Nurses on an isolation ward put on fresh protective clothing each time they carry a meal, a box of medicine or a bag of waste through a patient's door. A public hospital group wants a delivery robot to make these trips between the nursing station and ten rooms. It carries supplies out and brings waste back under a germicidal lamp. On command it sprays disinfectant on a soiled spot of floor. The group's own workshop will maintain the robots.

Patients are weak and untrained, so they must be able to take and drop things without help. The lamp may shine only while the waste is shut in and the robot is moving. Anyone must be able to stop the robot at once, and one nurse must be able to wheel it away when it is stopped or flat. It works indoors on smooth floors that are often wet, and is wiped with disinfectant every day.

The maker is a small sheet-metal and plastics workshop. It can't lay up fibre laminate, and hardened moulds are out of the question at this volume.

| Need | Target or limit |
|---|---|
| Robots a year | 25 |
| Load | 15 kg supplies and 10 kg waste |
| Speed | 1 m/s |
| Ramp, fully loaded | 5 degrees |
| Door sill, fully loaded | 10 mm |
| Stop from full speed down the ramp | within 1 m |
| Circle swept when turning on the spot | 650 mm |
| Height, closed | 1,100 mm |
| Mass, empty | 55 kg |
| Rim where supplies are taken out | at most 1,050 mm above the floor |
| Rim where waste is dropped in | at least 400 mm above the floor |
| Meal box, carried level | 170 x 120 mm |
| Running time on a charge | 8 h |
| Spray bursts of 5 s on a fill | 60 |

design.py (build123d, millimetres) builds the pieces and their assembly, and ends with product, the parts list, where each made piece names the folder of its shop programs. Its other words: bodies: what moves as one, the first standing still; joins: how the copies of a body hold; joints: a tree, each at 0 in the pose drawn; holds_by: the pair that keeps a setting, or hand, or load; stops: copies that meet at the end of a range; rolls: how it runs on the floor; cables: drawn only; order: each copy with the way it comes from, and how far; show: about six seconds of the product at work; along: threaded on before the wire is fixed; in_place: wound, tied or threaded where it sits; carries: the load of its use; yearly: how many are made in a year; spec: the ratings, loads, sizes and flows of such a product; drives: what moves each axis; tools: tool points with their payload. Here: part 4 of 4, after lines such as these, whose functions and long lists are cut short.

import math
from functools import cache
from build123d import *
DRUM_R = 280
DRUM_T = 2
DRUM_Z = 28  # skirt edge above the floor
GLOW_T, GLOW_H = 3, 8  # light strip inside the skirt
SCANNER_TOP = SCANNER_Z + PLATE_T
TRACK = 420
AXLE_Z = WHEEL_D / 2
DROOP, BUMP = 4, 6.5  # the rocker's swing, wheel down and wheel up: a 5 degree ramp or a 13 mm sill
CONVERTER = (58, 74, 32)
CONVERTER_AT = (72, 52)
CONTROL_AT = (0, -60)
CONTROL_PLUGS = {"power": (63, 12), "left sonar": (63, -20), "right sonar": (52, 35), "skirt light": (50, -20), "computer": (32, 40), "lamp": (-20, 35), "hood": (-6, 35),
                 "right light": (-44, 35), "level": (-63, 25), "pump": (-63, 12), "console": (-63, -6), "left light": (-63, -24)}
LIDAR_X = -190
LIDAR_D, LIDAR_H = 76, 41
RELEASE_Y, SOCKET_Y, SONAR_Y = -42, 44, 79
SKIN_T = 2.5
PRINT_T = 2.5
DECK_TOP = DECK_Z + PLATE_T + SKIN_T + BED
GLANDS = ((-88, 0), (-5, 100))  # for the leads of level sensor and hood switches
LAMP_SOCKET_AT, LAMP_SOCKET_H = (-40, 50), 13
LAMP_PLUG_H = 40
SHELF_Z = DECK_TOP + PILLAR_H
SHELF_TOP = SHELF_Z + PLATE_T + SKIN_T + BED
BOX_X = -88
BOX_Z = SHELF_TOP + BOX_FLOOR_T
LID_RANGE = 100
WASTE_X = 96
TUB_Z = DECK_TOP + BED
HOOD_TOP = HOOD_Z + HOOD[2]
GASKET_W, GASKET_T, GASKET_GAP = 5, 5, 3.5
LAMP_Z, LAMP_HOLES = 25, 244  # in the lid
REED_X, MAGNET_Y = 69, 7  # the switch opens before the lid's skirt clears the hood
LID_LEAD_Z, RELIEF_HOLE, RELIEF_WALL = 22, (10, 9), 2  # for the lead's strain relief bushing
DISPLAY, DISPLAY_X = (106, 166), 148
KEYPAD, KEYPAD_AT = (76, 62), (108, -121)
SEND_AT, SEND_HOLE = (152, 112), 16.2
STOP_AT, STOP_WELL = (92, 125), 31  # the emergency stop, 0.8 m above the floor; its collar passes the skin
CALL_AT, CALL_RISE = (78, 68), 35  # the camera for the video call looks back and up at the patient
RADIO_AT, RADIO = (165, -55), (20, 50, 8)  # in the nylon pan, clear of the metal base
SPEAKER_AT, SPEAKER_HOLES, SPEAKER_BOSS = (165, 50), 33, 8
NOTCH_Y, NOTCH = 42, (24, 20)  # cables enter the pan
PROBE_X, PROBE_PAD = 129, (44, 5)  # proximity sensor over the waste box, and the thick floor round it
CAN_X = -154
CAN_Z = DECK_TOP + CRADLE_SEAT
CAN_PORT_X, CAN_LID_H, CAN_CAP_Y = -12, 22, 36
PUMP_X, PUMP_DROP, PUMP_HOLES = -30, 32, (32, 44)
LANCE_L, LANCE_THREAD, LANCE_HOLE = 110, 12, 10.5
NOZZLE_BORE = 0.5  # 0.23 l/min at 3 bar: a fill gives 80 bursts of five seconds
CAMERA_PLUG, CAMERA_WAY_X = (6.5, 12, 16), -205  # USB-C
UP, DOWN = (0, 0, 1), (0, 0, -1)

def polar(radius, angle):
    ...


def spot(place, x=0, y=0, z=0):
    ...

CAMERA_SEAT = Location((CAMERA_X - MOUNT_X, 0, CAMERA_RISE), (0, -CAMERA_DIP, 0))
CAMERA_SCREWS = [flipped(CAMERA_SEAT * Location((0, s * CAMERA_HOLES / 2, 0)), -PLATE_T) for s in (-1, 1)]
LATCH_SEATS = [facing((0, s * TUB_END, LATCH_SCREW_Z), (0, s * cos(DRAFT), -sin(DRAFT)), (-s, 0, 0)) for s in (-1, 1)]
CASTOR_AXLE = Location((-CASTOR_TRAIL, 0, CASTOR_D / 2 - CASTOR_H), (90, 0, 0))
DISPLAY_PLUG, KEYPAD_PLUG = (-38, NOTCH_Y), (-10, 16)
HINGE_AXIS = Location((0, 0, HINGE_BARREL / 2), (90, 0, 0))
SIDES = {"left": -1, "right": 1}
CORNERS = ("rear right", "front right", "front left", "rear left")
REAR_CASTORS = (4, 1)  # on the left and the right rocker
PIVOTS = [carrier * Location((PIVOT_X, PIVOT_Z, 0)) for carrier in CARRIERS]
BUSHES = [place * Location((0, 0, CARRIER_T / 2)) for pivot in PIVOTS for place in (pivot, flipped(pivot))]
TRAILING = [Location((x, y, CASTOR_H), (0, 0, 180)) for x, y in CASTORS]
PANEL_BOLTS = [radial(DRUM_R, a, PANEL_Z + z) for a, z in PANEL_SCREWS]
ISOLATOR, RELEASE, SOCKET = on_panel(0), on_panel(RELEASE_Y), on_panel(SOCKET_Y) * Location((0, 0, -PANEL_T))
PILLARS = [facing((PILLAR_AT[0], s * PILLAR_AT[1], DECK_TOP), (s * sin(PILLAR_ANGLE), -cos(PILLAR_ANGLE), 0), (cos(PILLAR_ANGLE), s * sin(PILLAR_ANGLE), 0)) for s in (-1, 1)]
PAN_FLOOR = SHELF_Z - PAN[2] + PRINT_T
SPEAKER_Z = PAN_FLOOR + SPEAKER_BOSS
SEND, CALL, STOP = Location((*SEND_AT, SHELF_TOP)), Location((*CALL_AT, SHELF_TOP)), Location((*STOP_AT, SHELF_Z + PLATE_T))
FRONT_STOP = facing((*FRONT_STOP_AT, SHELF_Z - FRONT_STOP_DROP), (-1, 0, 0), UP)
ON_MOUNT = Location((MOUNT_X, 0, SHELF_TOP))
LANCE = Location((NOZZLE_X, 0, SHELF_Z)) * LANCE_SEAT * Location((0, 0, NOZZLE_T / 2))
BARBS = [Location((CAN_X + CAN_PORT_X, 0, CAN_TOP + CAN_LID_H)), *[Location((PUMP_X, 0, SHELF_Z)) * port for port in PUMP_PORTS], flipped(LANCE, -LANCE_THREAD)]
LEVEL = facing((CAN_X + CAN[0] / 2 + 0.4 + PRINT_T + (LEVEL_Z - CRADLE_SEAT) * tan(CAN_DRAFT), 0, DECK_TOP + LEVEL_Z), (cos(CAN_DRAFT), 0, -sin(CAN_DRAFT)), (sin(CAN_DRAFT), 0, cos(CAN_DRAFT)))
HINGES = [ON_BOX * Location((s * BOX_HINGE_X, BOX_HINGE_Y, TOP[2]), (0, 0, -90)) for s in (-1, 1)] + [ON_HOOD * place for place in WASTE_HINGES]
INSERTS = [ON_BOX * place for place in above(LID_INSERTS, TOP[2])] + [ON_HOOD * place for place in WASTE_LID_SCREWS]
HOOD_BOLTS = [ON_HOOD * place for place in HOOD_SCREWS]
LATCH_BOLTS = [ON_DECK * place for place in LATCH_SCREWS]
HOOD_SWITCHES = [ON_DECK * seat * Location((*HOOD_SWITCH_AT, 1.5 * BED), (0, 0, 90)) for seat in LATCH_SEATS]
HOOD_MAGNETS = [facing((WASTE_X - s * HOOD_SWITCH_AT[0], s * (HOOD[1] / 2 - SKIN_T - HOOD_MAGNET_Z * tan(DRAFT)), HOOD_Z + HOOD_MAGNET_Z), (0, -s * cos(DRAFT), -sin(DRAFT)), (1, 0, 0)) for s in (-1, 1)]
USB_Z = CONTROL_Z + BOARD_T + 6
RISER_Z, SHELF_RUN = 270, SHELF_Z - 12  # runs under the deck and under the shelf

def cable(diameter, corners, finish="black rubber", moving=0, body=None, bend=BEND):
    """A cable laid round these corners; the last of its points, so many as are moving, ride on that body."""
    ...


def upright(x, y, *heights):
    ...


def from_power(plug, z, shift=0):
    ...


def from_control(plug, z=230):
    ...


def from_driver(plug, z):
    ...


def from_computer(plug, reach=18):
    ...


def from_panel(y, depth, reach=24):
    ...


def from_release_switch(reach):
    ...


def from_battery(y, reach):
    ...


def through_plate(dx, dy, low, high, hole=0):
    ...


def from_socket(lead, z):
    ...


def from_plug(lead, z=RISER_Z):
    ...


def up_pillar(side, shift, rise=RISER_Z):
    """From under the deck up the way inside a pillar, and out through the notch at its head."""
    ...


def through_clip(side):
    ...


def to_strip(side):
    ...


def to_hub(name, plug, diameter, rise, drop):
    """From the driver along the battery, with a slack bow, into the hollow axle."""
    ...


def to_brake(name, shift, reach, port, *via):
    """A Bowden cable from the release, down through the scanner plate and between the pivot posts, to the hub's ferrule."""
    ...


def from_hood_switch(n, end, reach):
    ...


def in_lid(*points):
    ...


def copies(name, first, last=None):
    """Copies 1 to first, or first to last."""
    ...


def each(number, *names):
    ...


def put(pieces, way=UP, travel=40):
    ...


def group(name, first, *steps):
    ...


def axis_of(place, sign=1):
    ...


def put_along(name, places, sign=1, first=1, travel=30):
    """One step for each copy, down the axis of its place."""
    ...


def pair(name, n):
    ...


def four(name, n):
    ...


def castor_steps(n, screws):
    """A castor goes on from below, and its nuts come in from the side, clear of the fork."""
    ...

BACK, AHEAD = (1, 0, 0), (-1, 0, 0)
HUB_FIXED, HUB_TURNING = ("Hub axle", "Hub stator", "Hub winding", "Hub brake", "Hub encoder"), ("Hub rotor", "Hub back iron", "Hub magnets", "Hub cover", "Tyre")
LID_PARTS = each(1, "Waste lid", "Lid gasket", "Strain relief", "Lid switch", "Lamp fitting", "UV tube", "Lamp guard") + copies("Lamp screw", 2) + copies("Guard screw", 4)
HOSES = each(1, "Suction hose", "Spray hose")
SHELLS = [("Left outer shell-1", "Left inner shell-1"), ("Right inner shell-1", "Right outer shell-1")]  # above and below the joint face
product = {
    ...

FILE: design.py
    "bodies": {
        "frame": ["Floor plate-1"],
        **{f"{side} carrier": each(n, "Wheel carrier", "Axle cap", "Castor arm", *HUB_FIXED) + pair("Cap screw", n) + pair("Arm screw", n) + pair("Bush", n)
           + each(castor, "Castor plate") + four("Rear castor screw", n) + four("Castor nut", castor) for n, (side, castor) in enumerate(zip(SIDES, REAR_CASTORS), 1)},
        **{f"{side} wheel": each(n, *HUB_TURNING) + pair("Hub bearing", n) for n, side in enumerate(SIDES, 1)},
        **{f"{corner} fork": each(n, "Castor fork") for n, corner in enumerate(CORNERS, 1)},
        **{f"{corner} castor": each(n, "Castor wheel") for n, corner in enumerate(CORNERS, 1)},
        "supply lid": ["Supply lid-1"] + pair("Moving leaf", 1) + four("Insert", 1) + four("Lid screw", 1),
        "waste lid": LID_PARTS + pair("Moving leaf", 2) + four("Insert", 2) + four("Lid screw", 2),
        "stop head": ["Stop button head-1"],
        "front stop head": ["Stop button head-2"],
        "isolator knob": ["Isolator knob-1"],
        "release knob": ["Release knob-1"],
        "send button": ["Send button-1"],
    },
    "joins": [
        *[[standoff, "Scanner plate-1", "press"] for standoff in four("Standoff", 1)],
        *[[standoff, "Electronics tray-1", "press"] for standoff in four("Standoff", 2)],
        *[[bush, f"Wheel carrier-{n}", "press"] for n in (1, 2) for bush in pair("Bush", n)],
        *[[ring_, f"Guide post-{n}", "press"] for n in (1, 2) for ring_ in each(n, "Rebound ring", "Bump ring")],
        *[[*each(n, "Battery pad", "Battery strap"), "glue"] for n in (1, 2)],
        *[[grommet_, "Scanner plate-1", "snap"] for grommet_ in copies("Plate grommet", 2)],
        *[[lug_, "Drum-1", "weld"] for lug_ in copies("Foot lug", 4) + copies("Top lug", 4)],
        *[[nut, "Drum-1", "stake"] for nut in copies("Rivet nut", 4)],
        *[[copy, "Drum-1", "glue"] for copy in each(1, "Scanner window", "Skirt light", "Deck seal")],
        # Contact blocks and cam latch on by a bayonet, the plugs by their keys and catches, and the cable bushes by barbs that aren't drawn
        *[[*each(1, f"{device} contacts", f"{device} body"), "press"] for device in ("Stop button", "Isolator")],
        [*each(2, "Stop button contacts", "Stop button body"), "press"],
        *[[bush, "Deck plate-1", "press"] for bush in copies("Large cable bush", 2) + copies("Small cable bush", 2)],
        ["Large cable bush-3", "Shelf plate-1", "press"],
        *[[*each(1, *parts), "press"] for parts in (("Release cam", "Release body"), ("Deck plug", "Deck socket"), ("Camera plug", "Depth camera"))],
        [*each(1, "Deck skin", "Deck plate"), "glue"],
        [*each(1, "Shelf skin", "Shelf plate"), "glue"],
        *[[dowel, f"Pillar core-{n}", "press"] for n in (1, 2) for dowel in pair("Dowel", n)],

        *[[shell, copy, "glue"] for n, shells in enumerate(SHELLS, 1) for shell in shells for copy in each(n, "Pillar core", "Pillar light")],
        *[[*shells, "glue"] for shells in SHELLS],
        # The pillars and their lights are bedded on the deck in polyurethane sealant, which closes the cable holes under them
        *[[shell, "Deck skin-1", "glue"] for shells in SHELLS for shell in shells],
        [*each(1, "Radio", "Console pan"), "glue"],
        *[[copy, "Shelf skin-1", "glue"] for copy in each(1, "Touch display", "Room keypad")],
        [*each(1, "Level sensor", "Canister cradle"), "glue"],
        [*each(1, "Canister", "Canister cradle"), "rests"],
        *[[*each(1, "Canister band", rim), "clamp"] for rim in ("Canister", "Canister lid")],
        # The bail is sprung into its holes and can fold, and the tube's pins lock in their holders by a quarter turn
        *[[*each(1, *parts), "press"] for parts in (("Canister bail", "Canister cap"), ("Socket cap", "Charging socket"), ("UV tube", "Lamp fitting"))],
        *[[*each(1, *ends), "press"] for ends in (("Suction hose", "Canister lid"), ("Suction hose", "Pump"), ("Spray hose", "Pump"), ("Spray hose", "Spray lance"))],
        *[[clip, hose_, "clamp"] for n, hose_ in enumerate(HOSES, 1) for clip in pair("Hose clip", n)],
        [*each(1, "Supply box", "Box floor"), "glue"],
        [*each(1, "Medicine caddy", "Box floor"), "rests"],
        # The inserts are knurled, and melted in with an iron
        *[[insert, lid, "press"] for n, lid in enumerate(each(1, "Supply lid", "Waste lid"), 1) for insert in four("Insert", n)],
        [*each(1, "Waste liner", "Waste tub"), "rests"],
        # Each latch's arm bends 4 mm to let the hood go; it is drawn at rest
        *[[latch, "Waste hood-1", "snap"] for latch in copies("Latch", 2)],
        [*each(1, "Lid magnet", "Waste hood"), "glue"],
        *[[f"Hood {part}-{n}", on, "glue"] for part, on in (("magnet", "Waste hood-1"), ("switch", "Waste tub-1")) for n in (1, 2)],
        *[[copy, "Waste lid-1", "glue"] for copy in each(1, "Lid gasket", "Lid switch")],
        [*each(1, "Strain relief", "Waste lid"), "snap"],
    ],
    "joints": [
        # The floor sets each rocker's angle
        *[{"name": f"{side} rocker", "type": "hinge", "on": "frame", "moves": f"{side} carrier", "at": spot(pivot), "axis": [0, 1, 0], "range": [-DROOP, BUMP], "holds_by": "load"} for side, pivot in zip(SIDES, PIVOTS)],
        *[{"name": f"{side} wheel", "type": "hinge", "on": f"{side} carrier", "moves": f"{side} wheel", "at": [0, s * TRACK / 2, AXLE_Z], "axis": [0, -1, 0]} for side, s in SIDES.items()],
        # The castors swivel freely, and the floor's drag turns them
        *[{"name": f"{corner} swivel", "type": "hinge", "on": on, "moves": f"{corner} fork", "at": spot(place), "axis": UP, "holds_by": "load"}
          for corner, place, on in zip(CORNERS, TRAILING, ("right carrier", "frame", "frame", "left carrier"))],
        *[{"name": f"{corner} castor", "type": "hinge", "on": f"{corner} fork", "moves": f"{corner} castor", "at": spot(place * CASTOR_AXLE), "axis": [0, -1, 0]} for corner, place in zip(CORNERS, TRAILING)],
        *[{"name": lid, "type": "hinge", "on": "frame", "moves": lid, "at": spot(HINGES[n - 1] * HINGE_AXIS), "axis": axis_of(HINGES[n - 1] * HINGE_AXIS), "range": [0, LID_RANGE],
           "holds_by": each(n, "Fixed leaf", "Moving leaf")} for lid, n in (("supply lid", 1), ("waste lid", 3))],
        # Each stop button latches in and is freed by a twist; its twist and all three buttons' springs are inside the bought units
        {"name": "stop button", "type": "slide", "on": "frame", "moves": "stop head", "at": spot(STOP, z=39), "axis": DOWN, "range": [0, 5]},
        {"name": "front stop button", "type": "slide", "on": "frame", "moves": "front stop head", "at": spot(FRONT_STOP, z=39), "axis": BACK, "range": [0, 5]},
        {"name": "isolator", "type": "hinge", "on": "frame", "moves": "isolator knob", "at": spot(ISOLATOR), "axis": BACK, "range": [0, 90], "holds_by": each(1, "Isolator body", "Isolator knob")},
        {"name": "brake release", "type": "hinge", "on": "frame", "moves": "release knob", "at": spot(RELEASE), "axis": BACK, "range": [0, 90], "holds_by": each(1, "Release body", "Release knob")},
        {"name": "send button", "type": "slide", "on": "frame", "moves": "send button", "at": spot(SEND), "axis": DOWN, "range": [0, 2.5]},
    ],
    "stops": [
        *[{"joint": f"{side} rocker", "at": at, "between": each(n, "Wheel carrier", ring_)} for n, side in enumerate(SIDES, 1) for at, ring_ in ((-DROOP, "Rebound ring"), (BUMP, "Bump ring"))],
        {"joint": "supply lid", "at": 0, "between": each(1, "Supply lid", "Supply box")},
        {"joint": "supply lid", "at": LID_RANGE, "between": each(1, "Moving leaf", "Fixed leaf")},
        {"joint": "waste lid", "at": 0, "between": each(1, "Lid gasket", "Waste hood")},
        {"joint": "waste lid", "at": LID_RANGE, "between": each(3, "Moving leaf", "Fixed leaf")},
    ],
    "rolls": {"along": AHEAD, "wheels": [[f"{side} wheel", f"Tyre-{n}"] for n, side in enumerate(SIDES, 1)] + [[f"{corner} castor", f"Castor wheel-{n}"] for n, corner in enumerate(CORNERS, 1)]},
    # Loaded to 72 kg on 5 degrees, each wheel needs 3.9 N m. The driver speeds up at 0.3 m/s2 and brakes at 0.8.
    "drives": [{"joint": f"{side} wheel", "by": each(n, "Hub stator", "Hub magnets"), "rated": 6, "peak": 12, "speed": 700, "brake": True} for n, side in enumerate(SIDES, 1)],
    "tools": [{"on": "Box floor-1", "at": [BOX_X, 0, BOX_Z], "payload_kg": 15}, {"on": "Waste liner-1", "at": [WASTE_X, 0, TUB_Z + 2 * SKIN_T], "payload_kg": 10}],
    "carries": [{"on": ["Box floor-1"], "newtons": 150}, {"on": ["Waste liner-1"], "newtons": 100}],
    # Rails
    #   Pack, 24 V, 24 A at peak: battery, isolator, power board with its 30 A fuse and shunt. The charging socket feeds the pack's own inlet, 5 A.
    #   Drives, 24 V, 20 A at peak: through two relays in series, one on each channel of the stop buttons, to the motor driver; 4 mm2, XT60.
    #     A resistor charges the driver first. The controller closes the coils' return only after a resume at the console, and only if neither relay has welded.
    #     The charger's plug ties the socket's third pin to minus, which holds the relays open.
    #   Switched, 24 V, 1 A: behind the same relays, 3 A fuse, to the control board for pump and lamp.
    #   Standing, 24 V, 3 A: 5 A fuse, to the converter and to the control board for the lights; the stop buttons leave it on.
    #   12 V, 3 A: converter to computer. 5 V, 0.3 A: the control board's regulator, for its controller and the small sensors.
    # Loads and inputs
    #   Left and right hub motor, each 10 A at peak from the pack, and their brakes, 0.4 A: motor driver, 3 x 1.5 mm2 + 2 x 0.5 mm2 through each axle.
    #   Left and right encoder with Hall sensors: motor driver, a shielded cable through each axle. The driver's serial link goes to the computer.
    #   The release on the rear panel pulls both brakes off by cable, without power, so that the robot can be wheeled away.
    #     Its contact lies in the coils' return, on a JST PH plug, so that the relays stay open while the brakes are off.
    #   Stop buttons: four cores from the one on the shelf to the power board, in the relays' coils, and four on to the one under the front edge, in series on both channels.
    #   Laser scanner, depth camera, touch display and control board: USB from the computer. Call camera and radio: the display's hub. Loudspeaker: its amplifier.
    #   Ultrasonic sensors, level sensor and keypad: inputs of the control board. Send button and proximity sensor: inputs of the keypad.
    #   Pump, 0.3 A, lamp, 0.4 A, and three light strips, 0.7 A: transistors on the control board.
    #   Both hood switches on the tub and the lid switch lie in series in the lamp's supply, and a third core tells the controller that all three are shut.
    #   The leads of lamp and hood switches end in JST PH plugs, the control board's other leads in XH, so that they can't be swapped.
    #   The lamp's lead unplugs at the deck, so that the hood can be carried off. Every lead of the upper body passes the deck plug.
    #   With the lights dimmed to half the mean draw is 50 W, which gives nine hours.
    # In the base the cables are tied to the posts, clear of wheels and castors; the ties aren't drawn
    # The rear panel's leads lie in loose bows, so that it comes 100 mm off the drum with all of them plugged in
    "cables": [
        cable(4.5, [*from_battery(16, 34), *through_plate(8, -9, 150, 272), (180, 9, 272), *from_panel(9, 48, 28)[::-1]], "red rubber"),
        cable(4.5, [*from_panel(-9, 48, 40), (168, 22, 244), *from_power("battery", 244, 3.6)[::-1]], "red rubber"),
        cable(4.5, [*from_battery(8, 42), *through_plate(1, -12, 142, 236), *from_power("battery", 236, -3.6)[::-1]]),
        cable(8, [*from_power("drives", 245), *through_plate(-9, 3, 245, 146), (-104, 104, 146), (-104, -24, 146), *from_driver("supply", 146)[::-1]]),
        *[to_hub(side, "motor", 5, 100, -1.7) for side in SIDES],
        *[to_hub(side, "encoder", 3.5, 94, 2.6) for side in SIDES],
        to_brake("left", 9, 66, (7, 8), (172, -105)),
        to_brake("right", -9, 74, (1, 12)),
        cable(5, [*from_panel(SOCKET_Y, 12, 30), (214, SOCKET_Y, 276), *through_plate(12, -1, 276, 135), *from_battery(-22, 50)[::-1]]),
        cable(3, [*from_panel(SOCKET_Y - 4, 12, 8), (210, 30, 220), (140, 30, 220), (150, -10, 220), *from_power("charger", 220)[::-1]]),
        cable(3, [*from_release_switch(16), (160, 14, 264), (138, -40, 264), (138, -40, 210), *from_power("release", 210)[::-1]]),
        cable(5, [*from_power("converter", 220), (128, -16, 220), (128, CONVERTER_AT[1], 196), (CONVERTER_AT[0] + CONVERTER[0] / 2, CONVERTER_AT[1], 196)]),
        cable(6, [*from_power("control", 230), *from_control("power")[::-1]]),
        cable(4, [*from_computer("supply"), (36, 114, 220), (CONVERTER_AT[0], 114, 196), (CONVERTER_AT[0], CONVERTER_AT[1] + CONVERTER[1] / 2, 196)]),
        cable(4, [*from_computer("control", 14), (CONTROL_PLUGS["computer"][0], -8, USB_Z), (CONTROL_PLUGS["computer"][0], CONTROL_AT[1] + CONTROL_PLUGS["computer"][1], USB_Z)]),
        cable(4, [*from_driver("link", 120), *through_plate(0, 6, 150, 220, 1), from_computer("driver")[0]]),
        cable(4, [(LIDAR_X + LIDAR_D / 2 + 5, 0, SCANNER_TOP + 10), (-128, 0, SCANNER_TOP + 10), *from_computer("lidar", 22)[::-1]]),
        cable(4, [*from_panel(-SONAR_Y, 24, 16), (210, -122, 214), (210, -122, 256), (204, -66, 240), *from_control("left sonar", 240)[::-1]]),
        cable(4, [*from_panel(SONAR_Y, 24, 210), *from_control("right sonar", 234)[::-1]]),
        cable(3, [*upright(*polar(DRUM_R - DRUM_T - 2.5, -2.5), DRUM_Z + 1 + GLOW_H, 120), (215, 10, 166), *through_plate(-7, -10, 166, 238), *from_control("skirt light", 238)[::-1]]),
        # From the deck socket to the boards and the computer
        *[cable(diameter, [*from_socket(lead, z), (95, y, z), (40, y, z), *from_control(lead, z)[::-1]])
          for lead, diameter, y, z in (("hood", 3, -90, 222), ("lamp", 4, -90, 228), ("left light", 3, -104, 222), ("pump", 4, -90, 234), ("console", 6, -70, 236), ("level", 3, -62, 222), ("right light", 3, -57, 240))],
        cable(4, [*from_socket("camera", 256), (-135, 84, 256), *from_computer("camera", 29)[::-1]]),
        cable(6, [*from_socket("display", 244), (112, 62, 244), *from_computer("display", 30)[::-1]]),
        cable(4.5, [*from_socket("stop", 232), *from_power("stop", 232)[::-1]]),
        # From the deck plug to the upper body
        cable(3, [*from_plug("left light", RISER_Z + 8), *to_strip(-1)]),
        cable(3, [*from_plug("right light", RISER_Z + 8), *to_strip(1)]),
        cable(3, [*from_plug("level", 264), *upright(*GLANDS[0], 264, spot(LEVEL, z=7)[2]), spot(LEVEL, z=7)]),
        cable(4, [*from_plug("lamp", 274), *upright(*LAMP_SOCKET_AT, 274, DECK_TOP - 12)]),
        cable(3, [*from_plug("hood", 282), *upright(*GLANDS[1], 282, DECK_TOP + 60), *from_hood_switch(1, -1, 36)[::-1]]),
        cable(3, [*from_hood_switch(1, 1, 108), *from_hood_switch(0, -1, 32)[::-1]]),
        cable(6, [*from_plug("display"), *up_pillar(1, 4.3), *through_clip(1), (DISPLAY_X + DISPLAY_PLUG[0] - 7, NOTCH_Y, SHELF_RUN)]),
        cable(4.5, [*from_plug("stop", RISER_Z - 7), *up_pillar(1, -1, RISER_Z - 7), (-20, NOTCH_Y + 8, SHELF_RUN), (72, NOTCH_Y + 8, SHELF_RUN), (STOP_AT[0], 62, SHELF_Z - 26), (STOP_AT[0], STOP_AT[1] - 19, SHELF_Z - 26)]),
        # From the stop button on the shelf through the pan's left notch to the one under the front edge
        cable(4.5, [(STOP_AT[0] - 6, STOP_AT[1] - 19, SHELF_Z - 29.5), (STOP_AT[0] - 6, 8 - NOTCH_Y, SHELF_Z - 29.5), (66, 8 - NOTCH_Y, SHELF_Z - 14), (-80, 8 - NOTCH_Y, SHELF_Z - 14),
                    *[spot(FRONT_STOP, z=z) for z in (-102, -37)]]),
        cable(4, [*from_plug("camera", RISER_Z - 10), *up_pillar(1, -5.3, RISER_Z - 10), (CAMERA_WAY_X + 3, 26, SHELF_Z - 19), (CAMERA_WAY_X + 3, 0, SHELF_Z - 19), (CAMERA_WAY_X + 3, 0, SHELF_Z + 1),
                  spot(ON_MOUNT * CAMERA_SEAT, z=-CAMERA_PLUG[2])]),
        cable(6, [*from_plug("console"), *up_pillar(-1, 2.5), *through_clip(-1), (KEYPAD_AT[0] + KEYPAD_PLUG[0], -NOTCH_Y, SHELF_RUN), (KEYPAD_AT[0] + KEYPAD_PLUG[0], KEYPAD_AT[1] + KEYPAD_PLUG[1] + 7, SHELF_RUN)]),
        cable(4, [*from_plug("pump", RISER_Z - 12), *up_pillar(-1, -3.5, RISER_Z - 12), *[(PUMP_X + x, y, SHELF_Z - PUMP_DROP) for x, y in ((52, -36), (52, 0), (30, 0))]]),
        # In the console and the waste lid
        cable(3, [*upright(*CALL_AT, SHELF_TOP - 15, SHELF_Z - 21), *upright(DISPLAY_X - 22, CALL_AT[1], SHELF_Z - 21, SHELF_TOP - 14)]),
        cable(3, [(RADIO_AT[0], RADIO_AT[1] + RADIO[1] / 2, PAN_FLOOR + 4), *upright(RADIO_AT[0], -15, PAN_FLOOR + 4, SHELF_TOP - 14)]),
        cable(2.5, [*upright(*SEND_AT, SHELF_TOP - 26, PAN_FLOOR + 8), (KEYPAD_AT[0] + 4, 70, PAN_FLOOR + 8), *upright(KEYPAD_AT[0] + 4, KEYPAD_AT[1], PAN_FLOOR + 8, SHELF_TOP - 12)]),
        cable(2.5, [*upright(PROBE_X, 0, PAN_FLOOR + 9.5, SHELF_Z - 18), *upright(PROBE_X, KEYPAD_AT[1], SHELF_Z - 18, SHELF_TOP - 12)]),
        cable(2.5, [(SPEAKER_AT[0], SPEAKER_AT[1] - 12, SPEAKER_Z + 13), *upright(SPEAKER_AT[0], 15, SPEAKER_Z + 13, SHELF_TOP - 14)]),
        cable(5, [*upright(*LAMP_SOCKET_AT, DECK_TOP + LAMP_SOCKET_H + LAMP_PLUG_H, HOOD_TOP - 60), *in_lid((-150, 0, -20), (-120, 0, LID_LEAD_Z + 2), (-66, 0, LID_LEAD_Z - 0.7), (-46, 0, LAMP_Z + 3.5), (-15, 0, LAMP_Z + 3.5))],
              moving=4, body="waste lid"),
        cable(3, in_lid((15, 0, LAMP_Z + 3.5), (REED_X, 0, LAMP_Z + 3.5), (REED_X, 0, GASKET_GAP + PRINT_T + 7)), moving=4, body="waste lid"),
    ],
    "order": [
        {"put": ["Floor plate-1"]},
        put(copies("Lower post", 4)),
        put(four("Post screw", 1), DOWN),
        put("Motor driver-1"),
        put(copies("Driver screw", 4)),
        put("Battery tray-1"),
        put("Battery-1", travel=140),
        *[group(f"strap {n}", f"Battery strap-{n}", put(f"Battery pad-{n}", DOWN, 130)) for n in (1, 2)],
        *[put(f"@strap {n}", travel=130) for n in (1, 2)],
        put(copies("Strap screw", 4), travel=140),
        *[group(f"{side} drive", f"Wheel carrier-{n}", *put_along("Bush", BUSHES[2 * n - 2:2 * n], 1, 2 * n - 1), put(f"Castor arm-{n}"), put(pair("Arm screw", n)),
                *castor_steps(castor, four("Rear castor screw", n)), put(pair("Pivot post", n), travel=80), put(f"Pivot pin-{n}", (0, SIDES[side], 0), 70), put(pair("Pin screw", n), BACK, 15),
                put(each(n, *HUB_FIXED, *HUB_TURNING) + pair("Hub bearing", n), travel=180), put(f"Axle cap-{n}"), put(pair("Cap screw", n)))
          for n, (side, castor) in enumerate(zip(SIDES, REAR_CASTORS), 1)],
        *[group(f"guide {n}", f"Guide post-{n}", put(f"Bump washer-{n}", DOWN, 90), put(f"Bump ring-{n}", DOWN, 90)) for n in (1, 2)],
        put(copies("Rebound ring", 2)),
        *[put(f"@{side} drive", travel=180) for side in SIDES],
        put(copies("Pivot screw", 8), DOWN),
        *[put(f"@guide {n}", travel=140) for n in (1, 2)],
        put(copies("Post screw", 5, 6), DOWN),
        *[group(f"castor {n}", f"Castor bracket-{n}", *castor_steps(n + 1, four("Castor screw", n))) for n in (1, 2)],
        group("middle deck", "Scanner plate-1", put(four("Standoff", 1), DOWN), put(copies("Plate grommet", 2)), put(copies("Upper post", 4)), put(four("Post screw", 5), DOWN),
              *[put(f"@castor {n}", DOWN) for n in (1, 2)], put(copies("Bracket screw", 8)), put(copies("Bracket nut", 8), DOWN, 180),
              put("Laser scanner-1"), put(copies("Scanner screw", 4), DOWN)),
        put("@middle deck", travel=190),
        put(copies("Post screw", 7, 16)),
        put(each(1, "Power board", "Deck socket")),
        put(four("Board screw", 1) + copies("Socket screw", 2)),
        group("electronics", "Electronics tray-1", put(four("Standoff", 2), DOWN), put(each(1, "Computer", "Converter")), put(copies("Tray screw", 5, 10), DOWN),
              put("Control board-1"), put(copies("Guard spacer", 4)), put("Splash guard-1"), put(four("Board screw", 2))),
        put("@electronics", travel=120),
        put(four("Tray screw", 1), travel=80),
        group("controls", "Rear panel-1", put(each(1, "Release body", "Release knob"), BACK), put("Release nut-1", AHEAD), put("Release cam-1", AHEAD),
              put(each(1, "Isolator body", "Isolator knob"), BACK), put("Isolator nut-1", AHEAD), put("Isolator contacts-1", AHEAD),
              put("Charging socket-1", AHEAD), put("Socket nut-1", BACK), put("Socket cap-1", BACK), put(copies("Ultrasonic sensor", 2), BACK, 60), put(copies("Sensor nut", 2), AHEAD)),
        group("drum", "Drum-1", put(copies("Foot lug", 4), DOWN), put(copies("Top lug", 4)), put("Scanner window-1", BACK), put("Skirt light-1", DOWN),
              *put_along("Rivet nut", PANEL_BOLTS), put("Deck seal-1")),
        put("@drum", travel=280),
        put(copies("Drum screw", 4), DOWN),
        *[group(f"pillar {n}", f"Pillar core-{n}", put(pair("Dowel", n), axis_of(pillar)), put(shells[0], axis_of(pillar)), put(shells[1], axis_of(pillar, -1)),
                put(f"Pillar light-{n}", Plane(pillar).x_dir * -1)) for n, (pillar, shells) in enumerate(zip(PILLARS, SHELLS), 1)],
        group("pan", "Console pan-1", put(each(1, "Loudspeaker", "Radio")), put(copies("Speaker screw", 4)), put("Proximity sensor-1", DOWN), put("Sensor nut-3")),
        group("camera", "Camera mount-1", put("Depth camera-1", axis_of(CAMERA_SEAT)), *put_along("Camera screw", CAMERA_SCREWS), put("Camera plug-1", axis_of(CAMERA_SEAT, -1))),
        group("front stop", "Front stop housing-1", put(each(2, "Stop button body", "Stop button head"), AHEAD),
              *[{"put": [f"Stop button {part}-2"], "path": [[9, 0, 0], [0, 0, 80]]} for part in ("nut", "contacts")], put("Cable gland-3", BACK)),
        group("upper body", "Deck plate-1", put("Deck skin-1"), put(copies("Cable gland", 2) + ["Lamp socket-1"]), put(copies("Large cable bush", 2) + copies("Small cable bush", 2), DOWN),
              put("@pillar 1"), put("@pillar 2"), put(copies("Foot screw", 6), DOWN),
              put("Canister cradle-1"), put(copies("Cradle screw", 2), travel=110), put("Level sensor-1", BACK),
              put("Shelf plate-1"), put(copies("Head screw", 6)), put("Large cable bush-3", DOWN), put("Shelf skin-1"), put(each(1, "Touch display", "Room keypad")),
              put(each(1, "Send button body", "Send button")), put("Send button nut-1", DOWN), put("@camera"), put(copies("Mount screw", 2)),
              put(each(1, "Stop button body", "Stop button head")), put("Call camera-1"), put(each(1, "Stop button nut", "Call camera nut"), DOWN), put("Stop button contacts-1", DOWN),
              put("@pan", DOWN), put("Pump-1", DOWN), put(copies("Shelf screw", 8), DOWN, 70), put("Nozzle bracket-1", DOWN), put(copies("Cable clip", 2), DOWN),
              put(copies("Shelf washer", 4), DOWN, 70), put(copies("Nozzle screw", 2) + copies("Clip screw", 2), DOWN, 70),
              put("@front stop", DOWN), put(copies("Shelf washer", 5, 6), DOWN, 70), put(copies("Front stop screw", 2), DOWN, 70),
              put("Spray lance-1", axis_of(LANCE)), {"put": ["Lance nut-1"], "path": [axis_of(LANCE, -22), [0, 0, -80], [-160, 0, 0]]}),
        put("@upper body"),
        put(copies("Deck screw", 4)),
        {"put": ["Deck plug-1"], "path": [[0, 0, 22], [0, 60, 0], [150, 0, 0]]},
        put("@controls", BACK, 80),
        *put_along("Panel screw", PANEL_BOLTS),
        {"put": each(1, "Canister", "Canister band", "Canister lid", "Canister cap", "Canister bail"), "path": [[0, 0, 110], [-200, 0, 0]]},
        *[group(f"hose {n}", hose_, *put_along("Hose clip", BARBS[2 * n - 2:2 * n], -1, 2 * n - 1)) for n, hose_ in enumerate(HOSES, 1)],
        *[{"put": [f"@hose {n}"], "in_place": "threaded"} for n in (1, 2)],
        group("tub", "Waste tub-1", *put_along("Latch", LATCH_SEATS), *put_along("Latch screw", LATCH_BOLTS), *put_along("Box nut", LATCH_BOLTS, -1, 9), *put_along("Hood switch", HOOD_SWITCHES)),
        put("@tub", BACK, 280),
        put(copies("Sealing washer", 4), travel=130),
        put(copies("Tub screw", 4), travel=130),
        {"put": ["Waste liner-1"], "path": [[0, 0, 130], [280, 0, 0]]},
        group("waste lid", "Waste lid-1", *put_along("Insert", INSERTS[4:], 1, 5), put("Strain relief-1", AHEAD), {"put": ["Lid switch-1"], "path": [[-20, 0, 0], [0, 0, -40]]},
              put(each(1, "Lamp fitting", "UV tube"), DOWN, 60), put(copies("Lamp screw", 2), DOWN), put("Lamp guard-1", DOWN), put(copies("Guard screw", 4), DOWN), put("Lid gasket-1", DOWN)),
        group("hood", "Waste hood-1", put("Lid magnet-1", DOWN, 90), *[{"put": [f"Hood magnet-{n}"], "path": [axis_of(place, 5), [0, 0, -30]]} for n, place in enumerate(HOOD_MAGNETS, 1)],
              put("@waste lid"), *[put(each(n, "Fixed leaf", "Moving leaf"), AHEAD) for n in (3, 4)],
              {"put": ["Hinge backing-1"], "path": [[8, 0, 0], [0, 0, -100]]}, *put_along("Hood screw", HOOD_BOLTS), *put_along("Box nut", HOOD_BOLTS, -1, 5), *put_along("Lid screw", INSERTS[4:], 1, 5)),
        {"put": ["@hood"], "path": [[0, 0, 60], [280, 0, 0]]},
        {"put": ["Lamp plug-1"], "path": [[0, 0, 90], [0, 300, 0]]},
        group("supply lid", "Supply lid-1", put(four("Insert", 1))),
        group("box top", "Supply box-1", put("Hinge rail-1"), put("@supply lid"), *[put(each(n, "Fixed leaf", "Moving leaf")) for n in (1, 2)],
              put(copies("Rail screw", 4)), put(copies("Rail washer", 4), DOWN, 170), put(four("Box nut", 1), DOWN, 170), put(four("Lid screw", 1))),
        group("supply box", "Box floor-1", put("Medicine caddy-1"), put("@box top", travel=170)),
        put("@supply box"),
        put(copies("Box knob", 4)),
    ],
    "show": [
        {"light": True, "seconds": 0.3},
        {"move": {"roll": 700}, "seconds": 1.5},
        {"move": {"supply lid": LID_RANGE}, "seconds": 0.8},
        {"move": {"supply lid": 0, "waste lid": LID_RANGE}, "seconds": 0.9},
        {"move": {"waste lid": 0}, "seconds": 0.7},
        {"move": {"send button": 2.5}, "seconds": 0.2},
        {"move": {"send button": 0, **{f"{corner} swivel": 180 for corner in CORNERS}}, "seconds": 0.5},
        {"move": {"roll": 0}, "seconds": 1.5},
    ],
    "spec": {"grams": 45000, "volts": 24, "watts": 560,
             "flows": [{"of": "water", "bar": 3, "in": [CAN_X + CAN_PORT_X, 0, CAN_Z + 8], "out": spot(LANCE, z=LANCE_L - 8), "bore": NOZZLE_BORE}]},
}
